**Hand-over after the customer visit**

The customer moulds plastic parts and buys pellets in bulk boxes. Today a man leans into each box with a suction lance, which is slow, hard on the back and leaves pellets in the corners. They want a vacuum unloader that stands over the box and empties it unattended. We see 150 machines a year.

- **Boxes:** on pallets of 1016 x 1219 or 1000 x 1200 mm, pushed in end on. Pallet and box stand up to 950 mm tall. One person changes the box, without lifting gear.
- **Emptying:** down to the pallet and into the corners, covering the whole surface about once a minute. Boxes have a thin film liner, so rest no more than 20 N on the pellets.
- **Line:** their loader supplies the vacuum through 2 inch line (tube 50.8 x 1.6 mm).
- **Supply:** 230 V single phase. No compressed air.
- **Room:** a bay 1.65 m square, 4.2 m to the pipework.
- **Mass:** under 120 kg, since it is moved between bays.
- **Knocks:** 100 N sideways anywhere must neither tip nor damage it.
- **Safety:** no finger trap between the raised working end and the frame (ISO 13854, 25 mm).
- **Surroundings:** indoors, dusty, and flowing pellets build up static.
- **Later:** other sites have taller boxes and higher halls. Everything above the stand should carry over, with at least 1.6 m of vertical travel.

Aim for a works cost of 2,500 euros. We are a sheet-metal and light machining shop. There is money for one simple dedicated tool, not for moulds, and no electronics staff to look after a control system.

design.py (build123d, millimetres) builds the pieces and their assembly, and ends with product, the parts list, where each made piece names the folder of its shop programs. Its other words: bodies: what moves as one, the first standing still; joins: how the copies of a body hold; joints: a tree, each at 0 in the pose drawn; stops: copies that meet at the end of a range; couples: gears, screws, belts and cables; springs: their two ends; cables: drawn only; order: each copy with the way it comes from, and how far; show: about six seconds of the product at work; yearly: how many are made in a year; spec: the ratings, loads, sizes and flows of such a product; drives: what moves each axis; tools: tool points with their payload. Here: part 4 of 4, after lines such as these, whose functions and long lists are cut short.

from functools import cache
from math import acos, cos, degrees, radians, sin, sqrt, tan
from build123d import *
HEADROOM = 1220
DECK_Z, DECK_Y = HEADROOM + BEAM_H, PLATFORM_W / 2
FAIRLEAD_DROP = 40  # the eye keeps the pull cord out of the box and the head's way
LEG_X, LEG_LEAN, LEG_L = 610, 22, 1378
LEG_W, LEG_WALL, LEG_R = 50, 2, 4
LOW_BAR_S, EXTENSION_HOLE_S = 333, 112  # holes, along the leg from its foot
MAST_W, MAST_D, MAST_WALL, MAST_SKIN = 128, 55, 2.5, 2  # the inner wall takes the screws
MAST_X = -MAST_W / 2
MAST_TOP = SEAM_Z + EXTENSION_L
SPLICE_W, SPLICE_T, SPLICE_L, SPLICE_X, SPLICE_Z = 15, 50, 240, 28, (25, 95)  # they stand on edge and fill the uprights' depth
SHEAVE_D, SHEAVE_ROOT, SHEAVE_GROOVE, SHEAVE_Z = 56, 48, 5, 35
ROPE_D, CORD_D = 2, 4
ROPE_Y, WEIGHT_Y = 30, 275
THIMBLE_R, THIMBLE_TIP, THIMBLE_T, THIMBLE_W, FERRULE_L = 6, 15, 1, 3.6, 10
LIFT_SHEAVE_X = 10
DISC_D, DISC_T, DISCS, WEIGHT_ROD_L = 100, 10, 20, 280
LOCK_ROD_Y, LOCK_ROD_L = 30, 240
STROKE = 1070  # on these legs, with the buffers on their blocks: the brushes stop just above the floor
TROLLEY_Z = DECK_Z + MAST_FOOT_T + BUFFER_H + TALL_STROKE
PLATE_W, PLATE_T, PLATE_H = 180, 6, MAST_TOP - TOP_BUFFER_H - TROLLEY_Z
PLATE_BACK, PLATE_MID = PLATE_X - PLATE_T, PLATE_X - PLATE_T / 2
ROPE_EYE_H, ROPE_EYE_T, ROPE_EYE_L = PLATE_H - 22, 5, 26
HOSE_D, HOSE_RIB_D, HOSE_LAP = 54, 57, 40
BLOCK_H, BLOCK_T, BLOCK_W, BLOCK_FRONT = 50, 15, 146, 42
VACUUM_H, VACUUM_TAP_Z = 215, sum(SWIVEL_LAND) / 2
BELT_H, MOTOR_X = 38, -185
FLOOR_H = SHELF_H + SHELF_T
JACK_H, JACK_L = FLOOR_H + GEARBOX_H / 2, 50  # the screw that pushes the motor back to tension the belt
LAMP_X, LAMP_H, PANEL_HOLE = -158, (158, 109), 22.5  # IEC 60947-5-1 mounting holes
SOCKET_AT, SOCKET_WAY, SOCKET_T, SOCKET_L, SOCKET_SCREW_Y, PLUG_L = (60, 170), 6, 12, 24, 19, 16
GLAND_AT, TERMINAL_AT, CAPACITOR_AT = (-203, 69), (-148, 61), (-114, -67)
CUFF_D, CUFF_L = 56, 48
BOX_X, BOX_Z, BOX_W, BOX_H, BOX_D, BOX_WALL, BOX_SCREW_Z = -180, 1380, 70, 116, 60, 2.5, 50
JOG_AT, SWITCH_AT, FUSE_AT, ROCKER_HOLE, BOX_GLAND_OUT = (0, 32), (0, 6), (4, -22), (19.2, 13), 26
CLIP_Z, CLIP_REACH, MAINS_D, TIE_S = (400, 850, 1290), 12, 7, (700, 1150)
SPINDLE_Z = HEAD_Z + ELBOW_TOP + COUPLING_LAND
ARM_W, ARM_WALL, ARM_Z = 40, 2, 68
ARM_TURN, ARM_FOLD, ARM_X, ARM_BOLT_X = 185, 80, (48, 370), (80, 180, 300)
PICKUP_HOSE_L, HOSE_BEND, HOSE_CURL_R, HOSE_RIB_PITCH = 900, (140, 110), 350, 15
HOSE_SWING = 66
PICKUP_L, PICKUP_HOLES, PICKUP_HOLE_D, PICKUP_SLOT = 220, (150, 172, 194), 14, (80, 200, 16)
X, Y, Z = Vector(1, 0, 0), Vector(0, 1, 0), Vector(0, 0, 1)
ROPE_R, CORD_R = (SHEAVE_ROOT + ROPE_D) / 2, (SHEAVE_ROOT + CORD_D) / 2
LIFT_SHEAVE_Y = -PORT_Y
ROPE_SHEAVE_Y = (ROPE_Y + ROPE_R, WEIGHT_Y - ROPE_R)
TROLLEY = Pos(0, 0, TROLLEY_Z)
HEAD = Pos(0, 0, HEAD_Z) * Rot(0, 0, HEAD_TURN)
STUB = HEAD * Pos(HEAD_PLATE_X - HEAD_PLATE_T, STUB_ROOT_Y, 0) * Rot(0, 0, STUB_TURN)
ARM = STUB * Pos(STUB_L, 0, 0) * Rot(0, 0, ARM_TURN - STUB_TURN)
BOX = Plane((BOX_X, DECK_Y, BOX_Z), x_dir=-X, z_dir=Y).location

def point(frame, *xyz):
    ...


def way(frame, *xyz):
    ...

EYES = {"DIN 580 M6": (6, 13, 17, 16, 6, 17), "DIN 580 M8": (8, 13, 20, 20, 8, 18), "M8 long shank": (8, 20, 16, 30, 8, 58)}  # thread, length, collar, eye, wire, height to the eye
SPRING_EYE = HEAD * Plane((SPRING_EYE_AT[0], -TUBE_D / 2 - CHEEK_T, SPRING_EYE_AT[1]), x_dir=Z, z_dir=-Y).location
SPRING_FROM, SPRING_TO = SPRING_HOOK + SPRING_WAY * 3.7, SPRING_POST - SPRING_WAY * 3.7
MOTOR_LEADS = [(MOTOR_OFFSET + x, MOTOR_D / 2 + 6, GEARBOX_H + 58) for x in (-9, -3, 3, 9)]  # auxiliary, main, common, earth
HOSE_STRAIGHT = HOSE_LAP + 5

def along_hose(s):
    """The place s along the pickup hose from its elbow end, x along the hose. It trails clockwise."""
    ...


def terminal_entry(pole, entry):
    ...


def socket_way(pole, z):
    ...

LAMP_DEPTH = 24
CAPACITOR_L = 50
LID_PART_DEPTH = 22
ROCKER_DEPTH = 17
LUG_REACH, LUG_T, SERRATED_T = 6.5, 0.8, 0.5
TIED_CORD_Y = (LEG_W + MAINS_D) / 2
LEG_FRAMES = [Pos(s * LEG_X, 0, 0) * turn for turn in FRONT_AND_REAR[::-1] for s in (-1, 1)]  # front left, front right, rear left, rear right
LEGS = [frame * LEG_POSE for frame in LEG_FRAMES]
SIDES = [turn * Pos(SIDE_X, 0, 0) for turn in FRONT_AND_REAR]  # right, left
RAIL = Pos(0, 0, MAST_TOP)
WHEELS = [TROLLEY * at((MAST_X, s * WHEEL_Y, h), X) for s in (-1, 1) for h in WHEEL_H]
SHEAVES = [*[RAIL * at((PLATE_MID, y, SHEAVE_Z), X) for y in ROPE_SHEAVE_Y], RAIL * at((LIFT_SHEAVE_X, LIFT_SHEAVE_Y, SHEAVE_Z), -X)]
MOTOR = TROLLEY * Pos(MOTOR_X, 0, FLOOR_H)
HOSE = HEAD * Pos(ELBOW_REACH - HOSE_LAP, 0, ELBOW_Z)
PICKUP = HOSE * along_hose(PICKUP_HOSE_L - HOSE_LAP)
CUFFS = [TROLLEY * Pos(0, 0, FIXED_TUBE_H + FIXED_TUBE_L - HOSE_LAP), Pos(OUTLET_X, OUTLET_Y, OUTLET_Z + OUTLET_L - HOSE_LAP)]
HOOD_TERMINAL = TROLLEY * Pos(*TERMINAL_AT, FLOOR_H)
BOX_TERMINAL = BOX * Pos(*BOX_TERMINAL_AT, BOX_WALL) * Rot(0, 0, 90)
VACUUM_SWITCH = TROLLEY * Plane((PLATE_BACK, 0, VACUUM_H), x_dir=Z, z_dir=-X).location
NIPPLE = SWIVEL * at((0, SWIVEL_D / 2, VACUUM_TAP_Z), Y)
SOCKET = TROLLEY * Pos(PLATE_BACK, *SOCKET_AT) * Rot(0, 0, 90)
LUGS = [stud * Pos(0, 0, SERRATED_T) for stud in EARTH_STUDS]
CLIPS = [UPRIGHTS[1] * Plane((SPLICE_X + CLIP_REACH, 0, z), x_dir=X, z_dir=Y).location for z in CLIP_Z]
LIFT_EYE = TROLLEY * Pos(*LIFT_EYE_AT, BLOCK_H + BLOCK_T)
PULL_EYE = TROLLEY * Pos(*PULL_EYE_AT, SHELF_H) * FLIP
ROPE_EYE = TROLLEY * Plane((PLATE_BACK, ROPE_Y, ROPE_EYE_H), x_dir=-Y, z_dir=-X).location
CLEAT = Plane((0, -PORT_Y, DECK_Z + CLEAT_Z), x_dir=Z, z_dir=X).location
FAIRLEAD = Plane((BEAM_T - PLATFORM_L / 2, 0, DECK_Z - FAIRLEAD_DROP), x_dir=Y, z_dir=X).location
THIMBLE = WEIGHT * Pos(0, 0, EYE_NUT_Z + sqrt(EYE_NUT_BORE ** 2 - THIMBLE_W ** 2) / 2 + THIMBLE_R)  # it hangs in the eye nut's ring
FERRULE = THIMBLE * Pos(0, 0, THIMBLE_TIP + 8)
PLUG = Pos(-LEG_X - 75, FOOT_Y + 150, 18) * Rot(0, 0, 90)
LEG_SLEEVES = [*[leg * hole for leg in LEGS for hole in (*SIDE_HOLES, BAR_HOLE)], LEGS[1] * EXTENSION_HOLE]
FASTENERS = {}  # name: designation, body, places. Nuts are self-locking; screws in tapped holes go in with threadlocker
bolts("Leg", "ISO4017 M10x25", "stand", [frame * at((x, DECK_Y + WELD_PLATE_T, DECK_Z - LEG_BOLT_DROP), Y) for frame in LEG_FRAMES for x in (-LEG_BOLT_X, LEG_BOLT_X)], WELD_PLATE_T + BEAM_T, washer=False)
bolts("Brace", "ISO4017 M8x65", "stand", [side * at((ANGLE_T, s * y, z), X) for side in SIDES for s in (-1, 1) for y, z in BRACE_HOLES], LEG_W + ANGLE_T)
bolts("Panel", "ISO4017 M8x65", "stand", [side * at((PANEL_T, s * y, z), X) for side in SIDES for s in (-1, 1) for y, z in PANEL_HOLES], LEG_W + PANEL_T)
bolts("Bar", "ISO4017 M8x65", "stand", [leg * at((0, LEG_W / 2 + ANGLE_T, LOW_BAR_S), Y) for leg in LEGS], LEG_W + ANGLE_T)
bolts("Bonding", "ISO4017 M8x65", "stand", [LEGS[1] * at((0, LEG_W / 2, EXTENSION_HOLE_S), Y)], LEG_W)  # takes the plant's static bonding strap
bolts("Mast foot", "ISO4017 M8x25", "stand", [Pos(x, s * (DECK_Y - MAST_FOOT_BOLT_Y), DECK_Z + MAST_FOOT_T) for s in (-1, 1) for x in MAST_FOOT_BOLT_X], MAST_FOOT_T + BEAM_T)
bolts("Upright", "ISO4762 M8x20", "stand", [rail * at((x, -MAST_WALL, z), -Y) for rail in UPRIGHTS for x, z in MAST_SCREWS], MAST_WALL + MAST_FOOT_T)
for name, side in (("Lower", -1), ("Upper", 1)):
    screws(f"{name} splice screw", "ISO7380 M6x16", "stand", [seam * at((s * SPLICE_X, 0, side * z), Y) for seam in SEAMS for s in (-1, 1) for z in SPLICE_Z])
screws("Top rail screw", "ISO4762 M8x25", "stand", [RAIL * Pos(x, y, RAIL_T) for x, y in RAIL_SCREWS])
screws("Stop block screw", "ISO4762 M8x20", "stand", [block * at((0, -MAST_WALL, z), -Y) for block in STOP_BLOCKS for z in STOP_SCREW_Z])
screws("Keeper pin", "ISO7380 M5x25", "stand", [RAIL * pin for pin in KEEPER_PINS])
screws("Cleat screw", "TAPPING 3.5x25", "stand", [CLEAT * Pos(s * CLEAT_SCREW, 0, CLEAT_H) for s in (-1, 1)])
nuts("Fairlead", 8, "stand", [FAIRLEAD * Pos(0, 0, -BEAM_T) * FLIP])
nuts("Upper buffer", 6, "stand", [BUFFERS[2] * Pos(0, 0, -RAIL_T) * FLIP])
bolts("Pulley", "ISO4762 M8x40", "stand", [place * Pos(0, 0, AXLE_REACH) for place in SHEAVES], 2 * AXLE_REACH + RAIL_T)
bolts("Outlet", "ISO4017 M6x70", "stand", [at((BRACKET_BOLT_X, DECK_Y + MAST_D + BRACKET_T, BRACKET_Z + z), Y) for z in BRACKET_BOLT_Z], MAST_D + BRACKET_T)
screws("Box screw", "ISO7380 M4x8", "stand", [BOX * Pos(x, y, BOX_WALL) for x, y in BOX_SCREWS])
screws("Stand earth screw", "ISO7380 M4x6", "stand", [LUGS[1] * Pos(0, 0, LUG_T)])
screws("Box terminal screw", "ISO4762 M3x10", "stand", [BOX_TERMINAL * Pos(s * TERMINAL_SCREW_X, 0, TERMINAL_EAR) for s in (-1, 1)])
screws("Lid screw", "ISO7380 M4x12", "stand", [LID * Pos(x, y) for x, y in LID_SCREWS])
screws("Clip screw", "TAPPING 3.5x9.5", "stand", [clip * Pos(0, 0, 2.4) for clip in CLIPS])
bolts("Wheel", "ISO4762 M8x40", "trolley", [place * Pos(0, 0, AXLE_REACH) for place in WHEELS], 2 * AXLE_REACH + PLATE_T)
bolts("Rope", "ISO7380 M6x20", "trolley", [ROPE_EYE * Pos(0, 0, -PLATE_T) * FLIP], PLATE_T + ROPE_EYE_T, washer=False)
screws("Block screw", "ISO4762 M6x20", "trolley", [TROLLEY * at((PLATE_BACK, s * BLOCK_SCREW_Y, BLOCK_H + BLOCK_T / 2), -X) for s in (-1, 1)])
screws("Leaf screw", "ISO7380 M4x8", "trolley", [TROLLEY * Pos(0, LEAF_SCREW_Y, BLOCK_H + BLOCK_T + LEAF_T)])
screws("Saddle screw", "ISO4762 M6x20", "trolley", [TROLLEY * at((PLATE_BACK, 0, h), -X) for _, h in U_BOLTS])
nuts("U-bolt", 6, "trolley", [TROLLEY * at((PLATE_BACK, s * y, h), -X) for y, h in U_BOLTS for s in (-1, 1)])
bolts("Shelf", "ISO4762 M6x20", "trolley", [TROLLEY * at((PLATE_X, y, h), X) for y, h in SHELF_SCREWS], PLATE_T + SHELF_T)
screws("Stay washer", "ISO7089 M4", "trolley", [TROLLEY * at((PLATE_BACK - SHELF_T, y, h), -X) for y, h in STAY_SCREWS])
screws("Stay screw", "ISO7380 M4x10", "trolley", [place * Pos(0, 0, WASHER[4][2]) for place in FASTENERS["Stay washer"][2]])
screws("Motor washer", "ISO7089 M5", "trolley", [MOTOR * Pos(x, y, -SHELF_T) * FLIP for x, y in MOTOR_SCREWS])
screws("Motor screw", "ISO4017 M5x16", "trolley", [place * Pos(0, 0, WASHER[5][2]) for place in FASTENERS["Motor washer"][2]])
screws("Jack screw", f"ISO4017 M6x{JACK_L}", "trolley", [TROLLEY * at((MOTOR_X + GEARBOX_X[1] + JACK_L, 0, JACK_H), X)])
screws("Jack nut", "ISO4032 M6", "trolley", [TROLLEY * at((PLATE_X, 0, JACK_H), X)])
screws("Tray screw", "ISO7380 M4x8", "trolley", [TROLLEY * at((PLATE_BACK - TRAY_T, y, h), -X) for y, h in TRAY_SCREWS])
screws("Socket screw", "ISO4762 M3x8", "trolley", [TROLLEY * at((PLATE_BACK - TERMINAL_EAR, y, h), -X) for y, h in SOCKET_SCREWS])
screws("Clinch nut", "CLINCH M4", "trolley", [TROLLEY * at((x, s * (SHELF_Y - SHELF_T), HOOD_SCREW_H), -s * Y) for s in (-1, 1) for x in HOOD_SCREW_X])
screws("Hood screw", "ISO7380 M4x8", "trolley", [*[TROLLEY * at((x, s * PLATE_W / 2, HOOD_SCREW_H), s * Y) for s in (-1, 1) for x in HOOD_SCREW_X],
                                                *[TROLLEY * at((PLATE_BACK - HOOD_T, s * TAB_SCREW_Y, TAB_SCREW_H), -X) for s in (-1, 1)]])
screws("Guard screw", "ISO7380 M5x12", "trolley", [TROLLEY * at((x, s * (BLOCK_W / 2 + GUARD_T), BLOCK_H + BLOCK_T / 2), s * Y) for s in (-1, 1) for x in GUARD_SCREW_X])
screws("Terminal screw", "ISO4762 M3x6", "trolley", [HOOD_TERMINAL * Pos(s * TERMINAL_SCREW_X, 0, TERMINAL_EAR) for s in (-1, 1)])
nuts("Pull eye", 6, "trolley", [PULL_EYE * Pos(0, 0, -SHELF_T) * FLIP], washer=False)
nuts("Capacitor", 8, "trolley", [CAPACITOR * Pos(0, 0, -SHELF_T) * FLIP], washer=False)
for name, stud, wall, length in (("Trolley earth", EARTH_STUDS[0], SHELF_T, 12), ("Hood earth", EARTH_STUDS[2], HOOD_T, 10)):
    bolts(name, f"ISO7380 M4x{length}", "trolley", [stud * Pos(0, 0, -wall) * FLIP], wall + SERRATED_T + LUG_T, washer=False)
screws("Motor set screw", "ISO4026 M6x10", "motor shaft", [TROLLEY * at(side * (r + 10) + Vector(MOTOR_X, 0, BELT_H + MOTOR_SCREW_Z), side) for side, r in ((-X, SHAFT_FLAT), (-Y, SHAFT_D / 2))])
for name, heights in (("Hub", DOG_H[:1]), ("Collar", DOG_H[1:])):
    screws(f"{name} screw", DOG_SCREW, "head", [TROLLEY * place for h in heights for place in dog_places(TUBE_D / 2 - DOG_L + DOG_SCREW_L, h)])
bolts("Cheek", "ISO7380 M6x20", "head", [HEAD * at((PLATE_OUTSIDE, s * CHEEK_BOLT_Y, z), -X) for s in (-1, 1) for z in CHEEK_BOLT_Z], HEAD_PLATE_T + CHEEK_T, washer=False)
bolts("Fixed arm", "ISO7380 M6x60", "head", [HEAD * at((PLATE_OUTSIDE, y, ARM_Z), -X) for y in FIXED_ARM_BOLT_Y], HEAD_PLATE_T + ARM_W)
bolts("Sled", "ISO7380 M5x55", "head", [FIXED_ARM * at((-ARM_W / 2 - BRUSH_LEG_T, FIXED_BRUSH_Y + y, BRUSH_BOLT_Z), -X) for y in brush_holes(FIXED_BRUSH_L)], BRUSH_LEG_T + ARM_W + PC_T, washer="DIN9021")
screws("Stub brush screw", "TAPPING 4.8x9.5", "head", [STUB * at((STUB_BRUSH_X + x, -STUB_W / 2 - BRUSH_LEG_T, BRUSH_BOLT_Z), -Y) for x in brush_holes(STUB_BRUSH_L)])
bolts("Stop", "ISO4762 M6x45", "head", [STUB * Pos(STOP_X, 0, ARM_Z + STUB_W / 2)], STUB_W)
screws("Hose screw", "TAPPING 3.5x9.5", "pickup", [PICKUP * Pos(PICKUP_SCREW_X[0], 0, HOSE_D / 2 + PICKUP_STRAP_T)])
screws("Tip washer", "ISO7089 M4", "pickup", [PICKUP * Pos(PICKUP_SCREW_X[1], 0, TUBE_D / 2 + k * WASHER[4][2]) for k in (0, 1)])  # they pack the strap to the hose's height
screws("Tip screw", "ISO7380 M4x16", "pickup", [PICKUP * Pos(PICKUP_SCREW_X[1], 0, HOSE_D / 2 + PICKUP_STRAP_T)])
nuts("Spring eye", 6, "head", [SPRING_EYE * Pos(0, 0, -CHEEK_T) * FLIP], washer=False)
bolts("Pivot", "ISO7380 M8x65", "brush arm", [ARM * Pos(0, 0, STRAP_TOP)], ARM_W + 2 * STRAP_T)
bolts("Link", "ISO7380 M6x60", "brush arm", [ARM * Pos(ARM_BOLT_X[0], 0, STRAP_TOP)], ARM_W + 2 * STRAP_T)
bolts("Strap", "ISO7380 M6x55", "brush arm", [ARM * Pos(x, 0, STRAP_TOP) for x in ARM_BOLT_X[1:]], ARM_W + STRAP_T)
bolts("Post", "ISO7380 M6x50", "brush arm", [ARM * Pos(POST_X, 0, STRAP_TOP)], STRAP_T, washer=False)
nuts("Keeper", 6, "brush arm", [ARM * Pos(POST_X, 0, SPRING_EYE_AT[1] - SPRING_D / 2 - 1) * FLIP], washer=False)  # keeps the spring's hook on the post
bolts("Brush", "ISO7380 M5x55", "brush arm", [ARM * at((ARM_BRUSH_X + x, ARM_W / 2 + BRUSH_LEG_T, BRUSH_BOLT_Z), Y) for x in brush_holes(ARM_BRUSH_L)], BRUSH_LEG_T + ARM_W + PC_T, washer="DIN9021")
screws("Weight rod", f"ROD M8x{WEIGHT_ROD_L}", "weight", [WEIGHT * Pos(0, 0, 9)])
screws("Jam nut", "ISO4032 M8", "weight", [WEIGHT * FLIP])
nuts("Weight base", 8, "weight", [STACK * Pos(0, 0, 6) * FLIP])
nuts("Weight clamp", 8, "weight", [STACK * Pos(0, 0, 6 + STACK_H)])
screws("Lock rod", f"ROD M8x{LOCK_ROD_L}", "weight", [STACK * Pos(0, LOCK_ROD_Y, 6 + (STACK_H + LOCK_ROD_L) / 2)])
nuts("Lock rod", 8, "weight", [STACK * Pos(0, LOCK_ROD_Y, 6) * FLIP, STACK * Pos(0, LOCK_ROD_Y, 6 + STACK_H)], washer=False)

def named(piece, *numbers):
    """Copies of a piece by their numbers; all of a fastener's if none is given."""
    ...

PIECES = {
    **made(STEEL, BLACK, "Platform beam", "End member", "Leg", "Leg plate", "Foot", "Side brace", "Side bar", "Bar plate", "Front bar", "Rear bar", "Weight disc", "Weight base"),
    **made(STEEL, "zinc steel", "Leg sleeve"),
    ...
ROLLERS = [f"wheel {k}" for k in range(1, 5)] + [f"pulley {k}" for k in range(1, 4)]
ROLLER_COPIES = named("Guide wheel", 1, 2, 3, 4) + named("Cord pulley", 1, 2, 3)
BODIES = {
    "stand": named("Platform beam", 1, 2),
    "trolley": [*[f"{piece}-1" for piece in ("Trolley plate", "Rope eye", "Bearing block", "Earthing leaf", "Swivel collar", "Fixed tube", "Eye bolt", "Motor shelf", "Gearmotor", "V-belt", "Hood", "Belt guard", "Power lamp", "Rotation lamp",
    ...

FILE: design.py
JOINS = [  # welds: MIG on steel, TIG on aluminium
    *[[f"End member-{a}", f"Platform beam-{b}", "weld"] for a in (1, 2, 3, 4) for b in (1, 2)],
    *[[f"{piece}-{k}", f"Leg-{k}", "weld"] for piece in ("Leg plate", "Foot") for k in range(1, 5)],
    *[[f"Bar plate-{k}", f"{piece}-{(k + 1) // 2}", "weld"] for piece in ("Side brace", "Side bar") for k in range(1, 5)],
    ["Outlet tube-1", "Outlet bracket-1", "weld"], ["Left cheek-1", "Elbow-1", "weld"], ["Right cheek-1", "Elbow-1", "weld"], ["Stub-1", "Head plate-1", "weld"],
    ["Coupling-1", "Elbow-1", "weld"], ["Coupling clamp-1", "Coupling-1", "clamp"], ["Coupling-1", "Rotating tube-1", "clamp"], ["Rope thimble-1", "Weight eye-1", "linked"],
    ["Lower cover strip-1", "Front upright-1", "glue"], ["Upper cover strip-1", "Upright extension-1", "glue"],  # double-sided tape
    *[[f"Bearing outer ring-{k}", copy, "press"] for k, copy in enumerate(ROLLER_COPIES, 1)],
    ["Tube bush-1", "Bearing block-1", "press"], ["Tube bush-2", "Swivel collar-1", "press"], ["Pivot bush-1", "Stub-1", "press"], ["Pivot bush-2", "Stub-1", "press"],
    ["Tube plug-1", "Fixed arm-1", "press"], ["Tube plug-2", "Brush arm-1", "press"], ["Tube plug-3", "Brush arm-1", "press"],
    *[[copy, "Motor shelf-1", "press"] for copy in named("Clinch nut")],
    ["Main switch-1", "Switch box lid-1", "snap"], *[[f"Cable tie-{k}", "Leg-3", "tie"] for k in (1, 2)],
    ["Cuff clamp-1", "Hose cuff-1", "clamp"], ["Hose cuff-1", "Fixed tube-1", "press"], ["Cuff clamp-2", "Hose cuff-2", "clamp"], ["Hose cuff-2", "Outlet tube-1", "press"],
    ["Hose clamp-1", "Pickup hose-1", "clamp"], ["Pickup hose-1", "Elbow-1", "clamp"], ["Pickup hose-1", "Pickup tube-1", "press"],
]

HOSE_KNEE = (HOSE * along_hose(HOSE_STRAIGHT + HOSE_BEND[0] * radians(HOSE_BEND[1]) / 2)).position
ROPE_DROP = point(RAIL, PLATE_MID, WEIGHT_Y, SHEAVE_Z)

JOINTS = [
    {"name": "lift", "type": "slide", "on": "stand", "moves": "trolley", "at": (MAST_X, 0, TROLLEY_Z), "axis": Z, "range": [-STROKE, 0], "holds_by": "load"},
    {"name": "sweep", "type": "hinge", "on": "trolley", "moves": "head", "at": point(TROLLEY, 0, 0, BLOCK_H), "axis": Z},
    {"name": "fold", "type": "hinge", "on": "head", "moves": "brush arm", "at": point(ARM, 0, 0, ARM_Z), "axis": -Z, "range": [0, ARM_FOLD]},
    {"name": "trail", "type": "hinge", "on": "head", "moves": "pickup", "at": HOSE_KNEE, "axis": Z, "range": [0, HOSE_SWING], "flexes": "Pickup hose-1"},
    {"name": "motor", "type": "hinge", "on": "trolley", "moves": "motor shaft", "at": MOTOR.position, "axis": Z},
    {"name": "counterweight", "type": "cord", "on": "stand", "moves": "weight", "at": ROPE_DROP, "axis": -Z, "range": [-STROKE, 0]},
    *[{"name": body, "type": "hinge", "on": "trolley" if body.startswith("wheel") else "stand", "moves": body, "at": place.position, "axis": X} for body, place in zip(ROLLERS, WHEELS + SHEAVES)],
]
COUPLES = [
    {"follows": "motor", "drive": "sweep", "between": ["Motor pulley-1", "Tube pulley-1"], "belt": "V-belt-1"},
    {"follows": "counterweight", "drive": "lift", "ratio": 1, "cable": True},
    *[{"follows": f"wheel {k}", "drive": "lift", "friction": True, "between": [f"Guide wheel-{k}", f"Upright extension-{(k + 1) // 2}"]} for k in range(1, 5)],
]


def stops_on(body, frame, *stops):
    """Points of a cable in a frame: (x, y, z), or ((x, y, z), heading)."""
    stops = [s if len(s) == 2 else (s, None) for s in stops]
    return [(body, point(frame, *p), None if heading is None else way(frame, *heading)) for p, heading in stops]


def cable(d, finish, *legs):
    stops = [stop for leg in legs for stop in leg]
    near = [(stops[max(k - 1, 0)][1], p, stops[min(k + 1, len(stops) - 1)][1]) for k, (_, p, _) in enumerate(stops)]
    unit = lambda v: v.normalized() if v.length else v
    return {"d": d, "finish": finish, "through": [[body, p, unit(unit(p - a) + unit(b - p) if heading is None else heading)] for (body, _, heading), (a, p, b) in zip(stops, near)]}


WORLD = Location()
LIVE, NEUTRAL, EARTH, SWITCHED = "brown plastic", "blue plastic", "#9acd32 plastic", "black plastic"
CORE_D = 2  # 0.75 mm2


def hood_wire(finish, *stops):
    return cable(CORE_D, finish, stops_on("trolley", TROLLEY, *stops))


def in_box(*stops):
    return stops_on("stand", BOX, *stops)


def hood_pole(pole, entry, heading=Z):
    """Poles under the hood: 0 live, 1 neutral, 2 earth, 3 switched live."""
    return (TROLLEY.inverse() * HOOD_TERMINAL * Pos(*terminal_entry(pole, entry))).position, heading


def to_hood_pole(pole):
    return stops_on("trolley", TROLLEY, ((-183 + 5 * pole, 70, 100 + 4 * pole), X), hood_pole(pole, 4, -Z))


def box_pole(pole, entry, heading=Z):
    """Poles in the switch box: 0 neutral, 1 earth, 2 jog, 3 live behind fuse and switch."""
    return (BOX.inverse() * BOX_TERMINAL * Pos(*terminal_entry(pole, entry))).position, heading


def motor_lead(k, heading):
    return Vector(MOTOR_LEADS[k]) + Vector(MOTOR_X, 0, FLOOR_H), heading


def pilot_tab(x, h, heading=-Y):
    return (LAMP_X + x, LAMP_DEPTH - PLATE_W / 2, h), heading


def capacitor_tab(side, heading):
    return (CAPACITOR_AT[0] + 5 * side, CAPACITOR_AT[1], FLOOR_H + CAPACITOR_L + 7), heading


def vacuum_tab(side):
    return (PLATE_BACK - 12, 23, VACUUM_H + 5 * side), -Y


def lid_tab(where, side, heading):
    return (where[0] + 3 * side, where[1], BOX_D - LID_PART_DEPTH), heading


def rocker_tab(x, y, heading):
    return (SWITCH_AT[0] + 3.5 * x, SWITCH_AT[1] + 3.5 * y, BOX_D - ROCKER_DEPTH), heading


def to_lug(k, body):
    return stops_on(body, LUGS[k], ((LUG_REACH, 0, 14), -Z), ((LUG_REACH, 0, LUG_T), -Z))


def to_socket(pole, entry):
    return stops_on("trolley", TROLLEY, hood_pole(pole, entry)) + stops_on("trolley", SOCKET, (socket_way(pole, -14), Z), (socket_way(pole, 0), Z))


def from_plug(pole):
    return stops_on("trolley", SOCKET, (socket_way(pole, SOCKET_L + PLUG_L), Z))


def behind_motor(h):
    """Across the hood, between the motor and the plate."""
    return (-105, 34, h), ((-96, 0, h), -Y), (-105, -44, h)


CLIP_CORD = (CLIP_REACH, 0, MAINS_D / 2 + 1.2)
LOOP_DROP = 870  # slack for the whole stroke
LOOP_R, BIGHT = THIMBLE_R + THIMBLE_T + ROPE_D / 2, STROKE / 2
PULL_CORD_X = point(FAIRLEAD, 0, 0, EYES["M8 long shank"][5] + EYES["M8 long shank"][3] / 2 - CORD_D).X
THROUGH_GLAND = (BOX_H / 2 - 10, BOX_H / 2 + 28)
MAINS_CORD = [
    stops_on("stand", PLUG, ((0, 0, 0), -X)), stops_on("stand", LEGS[2], ((-45, 85, 80), Z), ((-20, 80, LOW_BAR_S), Z), *[((0, TIED_CORD_Y, s), Z) for s in TIE_S]),
    stops_on("stand", WORLD, ((-LEG_X + 70, DECK_Y + 70, HEADROOM + 25), (1, -0.6, 0.1)), ((-400, DECK_Y + 8, HEADROOM + 30), X), ((BOX_X - 50, DECK_Y + 20, HEADROOM + 25), X)),
    in_box(*[((0, -y, BOX_GLAND_OUT), Y) for y in THROUGH_GLAND[::-1]]),
]
TROLLEY_CORD = [
    in_box(*[((0, y, BOX_GLAND_OUT), Y) for y in THROUGH_GLAND]), stops_on("stand", WORLD, (-150, 114, 1570)),
    *[stops_on("stand", clip, (CLIP_CORD, way(clip.inverse(), 0, 0, 1))) for clip in CLIPS],
    stops_on("stand", WORLD, ((-145, 112, DECK_Z + CLIP_Z[-1] + 45), -X), ((-175, 108, DECK_Z + CLIP_Z[-1]), -Z)),
    stops_on("trolley", TROLLEY, ((-175, 108, -LOOP_DROP), -Z), ((-189, 88, -LOOP_DROP - 28), (-0.5, -0.85, 0)), ((*GLAND_AT, -LOOP_DROP), Z), ((*GLAND_AT, 0), Z), ((*GLAND_AT, FLOOR_H + 6), Z)),
]
HOOD_CORD = stops_on("trolley", TROLLEY, ((-90, 60, 226), (-0.3, -0.2, 1)), ((-101, 35, 246), -Y), ((-101, -50, 246), -Y), ((-117, -69, 236), (-1, 0, -0.6)), ((-133, -50, 226), Y), ((-133, 50, 226), Y),
                     ((-149, 69, 216), (-1, 0, -0.6)), ((-165, 50, 206), -Y), ((-165, -30, 206), -Y), ((-167, -52, 186), -Z))  # over 400 mm of slack: the hood is lifted off and then unplugged

# Supply: one rail, 230 V 50 Hz single phase from the plug, fused at 2 A
#   Mains cord, 3 cores: plug - fuse - two-pole main switch - terminal strip in the switch box. The main switch is the stop: it cuts the drive.
#   Trolley cord, 4 cores (live, neutral, earth, jog): switch box - clips on the rear upright - hanging loop - terminal strip under the hood.
#   Vacuum switch, and the jog button on the switch box, in parallel: live to switched live. Air alone draws 10 to 15 mbar at the tap, so the head turns on while it seeks pellets.
#   Hood cord, 4 cores: terminal strip - socket and plug - lamps and earth stud. Power lamp: live to neutral. Rotation lamp: switched live to neutral.
#   Gearmotor, 0.1 A: main winding on switched live, auxiliary winding through the run capacitor, common on neutral. No brake, encoder or board.
#   Earth: to studs on the rear mast foot, the motor shelf and the hood, and to the motor's frame. The earthing leaf drains the rotating tube's static charge.
CABLES = [
    cable(55, "#97a3ae plastic",
          stops_on("trolley", CUFFS[0], ((0, 0, CUFF_L), Z), ((34, 165, 206), (0.25, 1, 0))),
          stops_on("stand", WORLD, ((300, 295, 2870), (-0.25, -0.15, -1)), ((156, 240, 2672), (-1, -0.5, -0.7))), stops_on("stand", CUFFS[1], ((0, 0, CUFF_L), -Z))),
    cable(ROPE_D, "stainless steel",
          stops_on("trolley", ROPE_EYE, ((0, ROPE_EYE_L, ROPE_EYE_T / 2), Y)),
          stops_on("stand", RAIL, ((PLATE_MID, ROPE_Y, SHEAVE_Z), Z), *[((PLATE_MID, y, SHEAVE_Z + ROPE_R), Y) for y in ROPE_SHEAVE_Y], ((PLATE_MID, WEIGHT_Y, SHEAVE_Z), -Z)),
          stops_on("weight", FERRULE, ((0, -ROPE_D / 2, FERRULE_L), -Z), ((0, -ROPE_D / 2, 0), -Z)),
          stops_on("weight", THIMBLE, *[((0, LOOP_R * cos(radians(a)), LOOP_R * sin(radians(a))), (0, -sin(radians(a)), cos(radians(a)))) for a in (156, 213, 270, 327, 24)]),
          stops_on("weight", FERRULE, ((0, ROPE_D / 2, 0), Z), ((0, ROPE_D / 2, FERRULE_L + ROPE_D), Z))),
    cable(CORD_D, "#d8d4c8 plastic",  # lifting cord, made fast on the cleat while the box is changed. Its end is tied there too, so the stroke's length hangs as a bight above the platform
          stops_on("trolley", LIFT_EYE, ((0, 0, 31), (0.15, -0.25, 1))),
          stops_on("stand", RAIL * Pos(LIFT_SHEAVE_X, LIFT_SHEAVE_Y, SHEAVE_Z), ((0, CORD_R, -60), Z), ((0, CORD_R, 0), Z), ((0, 0, CORD_R), -Y), ((0, -CORD_R, 0), -Z), ((0, -CORD_R, -60), -Z)),
          stops_on("stand", CLEAT, ((-8, 13, 3), -X), ((-21, 0, 3), -Y), ((-8, -13, 4), X), ((8, -13, 6), X), ((21, 0, 8), Y), ((8, 13, 9), -X),
                   ((-BIGHT, 13, 12), -X), ((-BIGHT - 14, -1, 12), -Y), ((-BIGHT, -15, 12), X), ((-16, -20, 9), X), ((0, -6, 8), Y))),
    cable(CORD_D, "#d8d4c8 plastic",  # pull cord: the fairlead leads it to the floor between the left legs, outside the box
          stops_on("trolley", PULL_EYE, ((0, 0, 31), Z)), stops_on("trolley", TROLLEY, ((-265, -66, -600), (-0.1, 0, -1))),
          stops_on("stand", WORLD, ((PULL_CORD_X, 0, DECK_Z - FAIRLEAD_DROP), (-0.1, 0, -1)), ((PULL_CORD_X - 2, 0, HEADROOM - 100), -Z), ((PULL_CORD_X - 2, 0, CORD_D), -Z))),
    cable(4, "clear", stops_on("trolley", NIPPLE, ((0, 0, 11), Z)), stops_on("trolley", TROLLEY, ((-4, 62, 276), -Z), ((-34, 34, 212), (-0.2, -0.8, -0.6))), stops_on("trolley", VACUUM_SWITCH, ((0, 0, -20), Z))),  # vacuum line
    cable(6, "black rubber", HOOD_CORD),
    cable(MAINS_D, "black rubber", *MAINS_CORD),  # the sheaths, then their cores
    cable(MAINS_D, "black rubber", *TROLLEY_CORD),
    cable(CORE_D, LIVE, *MAINS_CORD, in_box(((0, -33, BOX_GLAND_OUT), Y), lid_tab(FUSE_AT, -1, Z))),
    cable(CORE_D, NEUTRAL, *MAINS_CORD, in_box(((-6, -20, 27), Y), rocker_tab(-1, -1, Z))),
    cable(CORE_D, EARTH, *MAINS_CORD, in_box((-10, -32, 33), box_pole(1, 2, -Z))),
    cable(CORE_D, LIVE, in_box(box_pole(3, 2), (-9, 22, 27)), *TROLLEY_CORD, to_hood_pole(0)),
    cable(CORE_D, NEUTRAL, in_box(box_pole(0, 4), ((-25, -4, 38), Y)), *TROLLEY_CORD, to_hood_pole(1)),
    cable(CORE_D, EARTH, in_box(box_pole(1, 3), ((-21, 6, 33), Y)), *TROLLEY_CORD, to_hood_pole(2)),
    cable(CORE_D, SWITCHED, in_box(box_pole(2, 4), ((-24, 12, 28), Y)), *TROLLEY_CORD, to_hood_pole(3)),
    cable(CORE_D, LIVE, in_box(lid_tab(FUSE_AT, 1, -Z), ((6, -8, 26), Y), rocker_tab(1, -1, Z))),
    cable(CORE_D, LIVE, in_box(rocker_tab(1, 1, -Z), box_pole(3, 0, -Z))),
    cable(CORE_D, NEUTRAL, in_box(rocker_tab(-1, 1, -Z), ((-12, -8, 31), -Y), box_pole(0, 2, -Z))),
    cable(CORE_D, LIVE, in_box(box_pole(3, 1), ((-1, 19, 22), Y), lid_tab(JOG_AT, 1, Z))),
    cable(CORE_D, SWITCHED, in_box(lid_tab(JOG_AT, -1, -Z), ((-14, 12, 33), -Y), box_pole(2, 3, -Z))),
    cable(CORE_D, EARTH, in_box(box_pole(1, 0), ((12, -15, 29), X)), to_lug(1, "stand")),
    cable(CORE_D, EARTH, stops_on("trolley", TROLLEY, hood_pole(2, 2), ((-122, 63, 104), X)), to_lug(0, "trolley")),
    hood_wire(LIVE, hood_pole(0, 2), (-135, 72, 170), (-98, 52, VACUUM_H + 5), vacuum_tab(1)),
    hood_wire(SWITCHED, hood_pole(3, 3), (-118, 70, 160), (-98, 50, VACUUM_H - 6), vacuum_tab(-1)),
    *[cable(CORE_D, finish, to_socket(pole, entry)) for pole, (finish, entry) in enumerate(((LIVE, 3), (NEUTRAL, 3), (EARTH, 3), (SWITCHED, 0)))],
    cable(CORE_D, LIVE, from_plug(0), HOOD_CORD, stops_on("trolley", TROLLEY, ((-160, -50, 170), -Z), pilot_tab(3, LAMP_H[0]))),
    cable(CORE_D, NEUTRAL, from_plug(1), HOOD_CORD, stops_on("trolley", TROLLEY, ((-166, -52, 168), -Z), pilot_tab(-3, LAMP_H[0]))),
    cable(CORE_D, EARTH, from_plug(2), HOOD_CORD, stops_on("trolley", TROLLEY, (-184, -34, 150), ((-196, 0, 150), Y), (-180, 48, 146)), to_lug(2, "trolley")),
    cable(CORE_D, SWITCHED, from_plug(3), HOOD_CORD, stops_on("trolley", TROLLEY, ((-155, -52, 122), -Z), pilot_tab(3, LAMP_H[1]))),
    hood_wire(NEUTRAL, pilot_tab(-3, LAMP_H[0], Y), ((-163, -54, 134), -Z), pilot_tab(-3, LAMP_H[1])),
    hood_wire(SWITCHED, hood_pole(3, 1), (-126, 50, 136), *behind_motor(150), capacitor_tab(1, -Z)),
    hood_wire(SWITCHED, motor_lead(0, Y), ((-146, 58, 180), X), *behind_motor(160), capacitor_tab(-1, -Z)),
    hood_wire(SWITCHED, motor_lead(1, Y), ((-144, 62, 148), -Z), hood_pole(3, 2, -Z)),
    hood_wire(NEUTRAL, motor_lead(2, Y), ((-148, 66, 146), -Z), hood_pole(1, 2, -Z)),
    hood_wire(EARTH, motor_lead(3, Y), ((-139, 57, 150), -Z), hood_pole(2, 1, -Z)),
]


def put(copies, heading=Z, travel=40):
    return {"put": [copies] if isinstance(copies, str) else list(copies), "from": heading, "travel": travel}


def fit(*names, numbers=None):
    """Fasteners go in along their axes; a bolt is followed by its washer and nut."""
    steps = []
    for name in [n for stem in names for n in (stem, f"{stem} bolt", f"{stem} washer", f"{stem} nut") if n in FASTENERS]:
        designation, _, places = FASTENERS[name]
        travel, ways = float(designation.partition("x")[2] or 18) + 2, {}
        for k in numbers or range(1, len(places) + 1):
            ways.setdefault(tuple(round(v, 6) for v in way(places[k - 1], 0, 0, 1)), []).append(f"{name}-{k}")
        steps += [put(copies, heading, travel) for heading, copies in ways.items()]
    return steps


def group(name, heading, travel, *steps):
    return [{"group": name, "steps": list(steps)}, put(f"@{name}", heading, travel)]


def roller_steps(k, place):
    axis = way(place, 0, 0, 1)
    return [put(f"Wheel spacer-{2 * k - 1}", axis, 20),
            *group(ROLLERS[k - 1], axis, 30, put(ROLLER_COPIES[k - 1]), put([f"Bearing outer ring-{k}", f"Bearing inner ring-{k}"], axis, 20), put(f"Circlip-{k}", axis, 20)),
            put(f"Wheel spacer-{2 * k}", axis, 20)]


def cuff_steps(k):
    return group(f"cuff {k}", Z, 60, put(f"Hose cuff-{k}"), put(f"Cuff clamp-{k}", -Z, 30))


STAND_STEPS = [
    *group("platform", Z, 100, put("Platform beam-1"), put(named("End member", 1, 2, 3, 4), Y, 60), put("Platform beam-2", Y, 60)),
    *[step for k, frame in enumerate(LEG_FRAMES, 1) for step in group(f"leg {k}", way(frame, 0, 1, 0), 60, put(f"Leg-{k}"), put(f"Leg plate-{k}", way(frame, 0, -1, 0)), put(f"Foot-{k}", -Z))],
    *fit("Leg"), *[put(f"Leg sleeve-{k}", way(place, 0, 0, 1), LEG_W) for k, place in enumerate(LEG_SLEEVES, 1)],
    *[step for k, side in enumerate(SIDES, 1) for step in (
        *group(f"side {k}", way(side, 1, 0, 0), 60, put(f"Side brace-{k}"), put(named("Bar plate", 2 * k - 1, 2 * k), Z, 60), put(f"Side bar-{k}", Z, 100)), put(f"Guide panel-{k}", way(side, 1, 0, 0)))],
    put("Front bar-1", -Y), put("Rear bar-1", Y), *fit("Brace", "Panel", "Bar", "Bonding"), {"put": ["Fairlead eye-1"], "path": [(25, 0, 0), (0, 0, -100)]}, *fit("Fairlead"),
]
MAST_STEPS = [
    put(["Front mast foot-1", "Rear mast foot-1"]), *fit("Mast foot"),
    put("Front upright-1", -Y, 60), put("Rear upright-1", Y, 60), *fit("Upright"), put("Tie-off eye-1", -Z, 20),
    put("Stop block-1", Y), put("Stop block-2", -Y), *fit("Stop block screw"), put(named("Buffer", 1, 2)), put("Cleat-1", X), *fit("Cleat screw"),
    put(named("Splice bar", 1, 2, 3, 4), Z, SPLICE_L), *fit("Lower splice screw"), put(named("Upright extension", 1, 2), Z, SPLICE_L), *fit("Upper splice screw"),
    put(["Lower cover strip-1", "Upper cover strip-1"], -Y),
    *group("outlet", X, 120, put("Outlet bracket-1"), put("Outlet tube-1", -Y)), put(named("Mast sleeve", 1, 2), -Y, MAST_D), *fit("Outlet"), *cuff_steps(2),
    put("Switch box-1", Y), *fit("Box screw"), put("Cable gland-2", Z, 20), put("Cable gland-3", -Z, 20), put("Gland nut-2", -Z, 10), put("Gland nut-3", Z, 10),
    put("Serrated washer-2", Y, 70), put("Earth lug-2", Y, 70), *fit("Stand earth screw"), put("Terminal strip-2", Y, 70), *fit("Box terminal screw"),
    *group("lid", Y, 40, put("Switch box lid-1"), put(["Main switch-1", "Jog button-1", "Fuse holder-1"], Y), put(named("Barrel nut", 1, 2), -Y)), *fit("Lid screw"),
    put(named("Cord clip", 1, 2, 3), -Y), *fit("Clip screw"), {"put": named("Cable tie", 1, 2), "in_place": "tied"},
]
TROLLEY_STEPS = [
    put("Trolley plate-1"), *[step for k, place in enumerate(WHEELS, 1) for step in roller_steps(k, place)], *fit("Wheel"),
    put("Rope eye-1", -X), *fit("Rope"), put("Vacuum switch-1", -X), put("Port nut-1", X), put(["Hood socket-1", "Hood plug-1"], -X), *fit("Socket screw"),
    *group("shelf", -X, 40, put("Motor shelf-1"), *fit("Clinch nut"), put("Eye bolt-3", -Z, 20), *fit("Pull eye")), *fit("Shelf", "Stay washer", "Stay screw"),
    *group("block", X, 40, put("Bearing block-1"), put("Tube bush-1"), put("Eye bolt-1")), *fit("Block screw"),
    put([*named("Saddle", 1, 2, 3), "Swivel saddle-1"], X), *fit("Saddle screw"),
    *group("swivel", X, 60, put("Swivel collar-1"), put("O-ring-1", -Z), put("O-ring-2", Z), put("Tube bush-2", -Z), put("Filter nipple-1", Y, 20), put("Fixed tube-1")),
    put([*named("U-bolt", 1, 2, 3), "Swivel U-bolt-1"], X, 130), *fit("U-bolt"), *cuff_steps(1),
    put("Serrated washer-1"), put("Earth lug-1"), *fit("Trolley earth"), put("Terminal strip-1"), *fit("Terminal screw"), put("Cable gland-1", -Z, 20), put("Gland nut-1"), put("Run capacitor-1"), *fit("Capacitor"),
    put(["Gearmotor-1", "Gearmotor shaft-1"], Z, 60), *fit("Motor washer", "Motor screw"), *group("jack", X, JACK_L, put("Jack screw-1"), put("Jack nut-1", -X, JACK_L)),
    put(named("Thrust collar", 1, 2), X, 90), put("Tube pulley-1", -Z, 60), put("Rotating tube-1", -Z, 300), *fit("Collar screw", "Hub screw"), put("Earthing leaf-1", X, 60), *fit("Leaf screw"),
    put("Motor pulley-1", -Z, 60), *fit("Motor set screw"), {"put": ["V-belt-1"], "in_place": "opened"},
    put("Pulley guard-1", -Z, 60), *fit("Tray screw"), put("Belt guard-1", X, 180), *fit("Guard screw"),
    {"group": "hood", "steps": [put("Hood-1"), put(["Power lamp-1", "Rotation lamp-1"], -Y), put(named("Pilot nut", 1, 2), Y), put("Serrated washer-3", -Y), put("Earth lug-3", -Y), *fit("Hood earth")]},
    {"put": ["@hood"], "path": [(-16, 0, 0), (0, 0, 450)]}, *fit("Hood screw"),
]
ALONG_ELBOW, ALONG_ARM, ALONG_PICKUP = way(HEAD, 1, 0, 0), way(ARM, 1, 0, 0), way(PICKUP, 1, 0, 0)
HEAD_STEPS = [
    *group("elbow", Z, 40, put("Elbow-1"), put("Left cheek-1", way(HEAD, 0, 1, 0)), put("Right cheek-1", way(HEAD, 0, -1, 0)), put("Coupling-1", Z, 50)),
    put("Eye bolt-2", way(SPRING_EYE, 0, 0, 1), 20), *fit("Spring eye"),
    *group("head plate", -ALONG_ELBOW, 40, put("Head plate-1"), put("Stub-1", -ALONG_ELBOW)), *fit("Cheek"),
    put("Fixed arm-1", way(HEAD, 0, 1, 0), 90), put(named("Arm sleeve", 1, 2), ALONG_ELBOW), *fit("Fixed arm"), put("Tube plug-1", way(HEAD, 0, 1, 0), 20), put(named("Arm sleeve", 3, 4, 5), -ALONG_ELBOW), put("Long brush-1", -ALONG_ELBOW), put("Sled-1", ALONG_ELBOW), *fit("Sled"),
    put("Short brush-1", way(STUB, 0, -1, 0), 20), *fit("Stub brush screw"), put("Pivot bush-1"), put("Pivot bush-2", -Z), put("Pivot sleeve-1", Z, 50), put("Stub sleeve-1", -Z), *fit("Stop"),
    *group("brush arm", ALONG_ARM, 120, put("Brush arm-1"), put("Tube plug-2", -ALONG_ARM, 20), put("Tube plug-3", ALONG_ARM, 20), put(named("Arm sleeve", 6, 7, 8), -Z), put("Arm strap-1"), *fit("Strap"), put("Arm link-1", -Z), *fit("Link"),
           put(named("Arm sleeve", 9, 10, 11), way(ARM, 0, 1, 0)), put("Long brush-2", way(ARM, 0, 1, 0)), put("Clear strip-1", way(ARM, 0, -1, 0)), *fit("Brush")),
    *fit("Pivot", "Post", "Keeper"), put("Arm spring-1", -Z, 60),
    *group("pickup", ALONG_ELBOW, 60, put("Pickup hose-1"), put("Hose clamp-1", -ALONG_ELBOW), put("Pickup tube-1", ALONG_PICKUP, 60), put("End fitting-1", ALONG_PICKUP, 30),
           put("Tip washer-1"), put("Tip washer-2"), put("Pickup strap-1"), *fit("Hose screw", "Tip screw")),
    put("Coupling clamp-1"),
]
WEIGHT_STEPS = [put("Weight rod-1"), put("Weight base-1", -Z), *fit("Weight base"), *[put(f"Weight disc-{k + 1}", (-1) ** (k + 1) * X, DISC_D) for k in range(DISCS)], *fit("Weight clamp"),
                put("Lock rod-1", Z, LOCK_ROD_L), *fit("Lock rod nut"), put("Jam nut-1"), put("Weight eye-1"), {"put": ["Rope thimble-1"], "in_place": "opened"}]
ORDER = [
    *STAND_STEPS, *MAST_STEPS,
    *group("trolley", Z, MAST_TOP - SPINDLE_Z + 50, *TROLLEY_STEPS),
    *group("top rail", Z, 60, put("Top rail-1"), put("Top buffer-1", -Z), *fit("Upper buffer"), *[step for k, place in enumerate(SHEAVES, 5) for step in roller_steps(k, place)], *fit("Pulley", "Keeper pin")),
    *fit("Top rail screw"), put("Lifting eye-1"),
    *group("head", -Z, 320, *HEAD_STEPS),
    *group("weight", Y, 120, *WEIGHT_STEPS), {"put": ["Rope ferrule-1"], "in_place": "threaded"}, put("Mains plug-1", Y),
]

product = {
    "name": "Bulk box unloader",
    "yearly": 150,
    "pieces": PIECES,
    "bodies": BODIES,
    "joins": JOINS,
    "joints": JOINTS,
    "couples": COUPLES,
    "stops": [{"joint": "lift", "at": 0, "between": ["Trolley plate-1", "Top buffer-1"]}, {"joint": "lift", "at": -STROKE, "between": ["Trolley plate-1", "Buffer-1"]},
              *[{"joint": "fold", "at": end, "between": ["Arm strap-1", "Stop bolt-1"]} for end in (0, ARM_FOLD)]],
    "springs": [{"copy": "Arm spring-1", "from": ["head", SPRING_FROM], "to": ["brush arm", SPRING_TO]}],
    # 2 rpm through the 63:125 belt. Pellets ask about 5.5 N m, the bushes 3.2 and the seal 0.3. The jack screw sets the belt to 285 N on the shaft, so that it slips
    # between 12 and 16 N m; if it is set too tight the motor stalls, at 17 N m on gears that bear 20
    "drives": [{"joint": "sweep", "by": ["Gearmotor-1", "Gearmotor shaft-1"], "rated": 11, "peak": 16, "speed": 6}],
    "tools": [{"on": "Pickup tube-1", "at": point(PICKUP, PICKUP_L - 40, 0, 0), "payload_kg": 1}],  # the pellets in hose and tube
    "cables": CABLES,
    "order": ORDER,
    "show": [{"move": {"lift": -350}, "seconds": 1},
             {"move": {"lift": -540, "sweep": 240, "fold": 60, "trail": 20}, "seconds": 1.3, "steady": True},
             {"move": {"lift": -720, "sweep": 480, "fold": 0, "trail": 0}, "seconds": 1.3, "steady": True},
             {"move": {"lift": -900, "sweep": 720, "fold": 45}, "seconds": 1.3, "steady": True},
             {"move": {"lift": 0, "fold": 0}, "seconds": 1.4}],
    "spec": {"grams": 95000,
             "volts": 230, "watts": 25,
             "loads": [{"joint": "sweep", "newton_metres": 16}],
             "flows": [{"of": "air", "in": point(PICKUP, PICKUP_SLOT[0] - 30, 0, 0), "out": point(CUFFS[0], 0, 0, HOSE_LAP / 2), "bore": 40}]},  # from behind the pickup's intakes to the upper hose
}
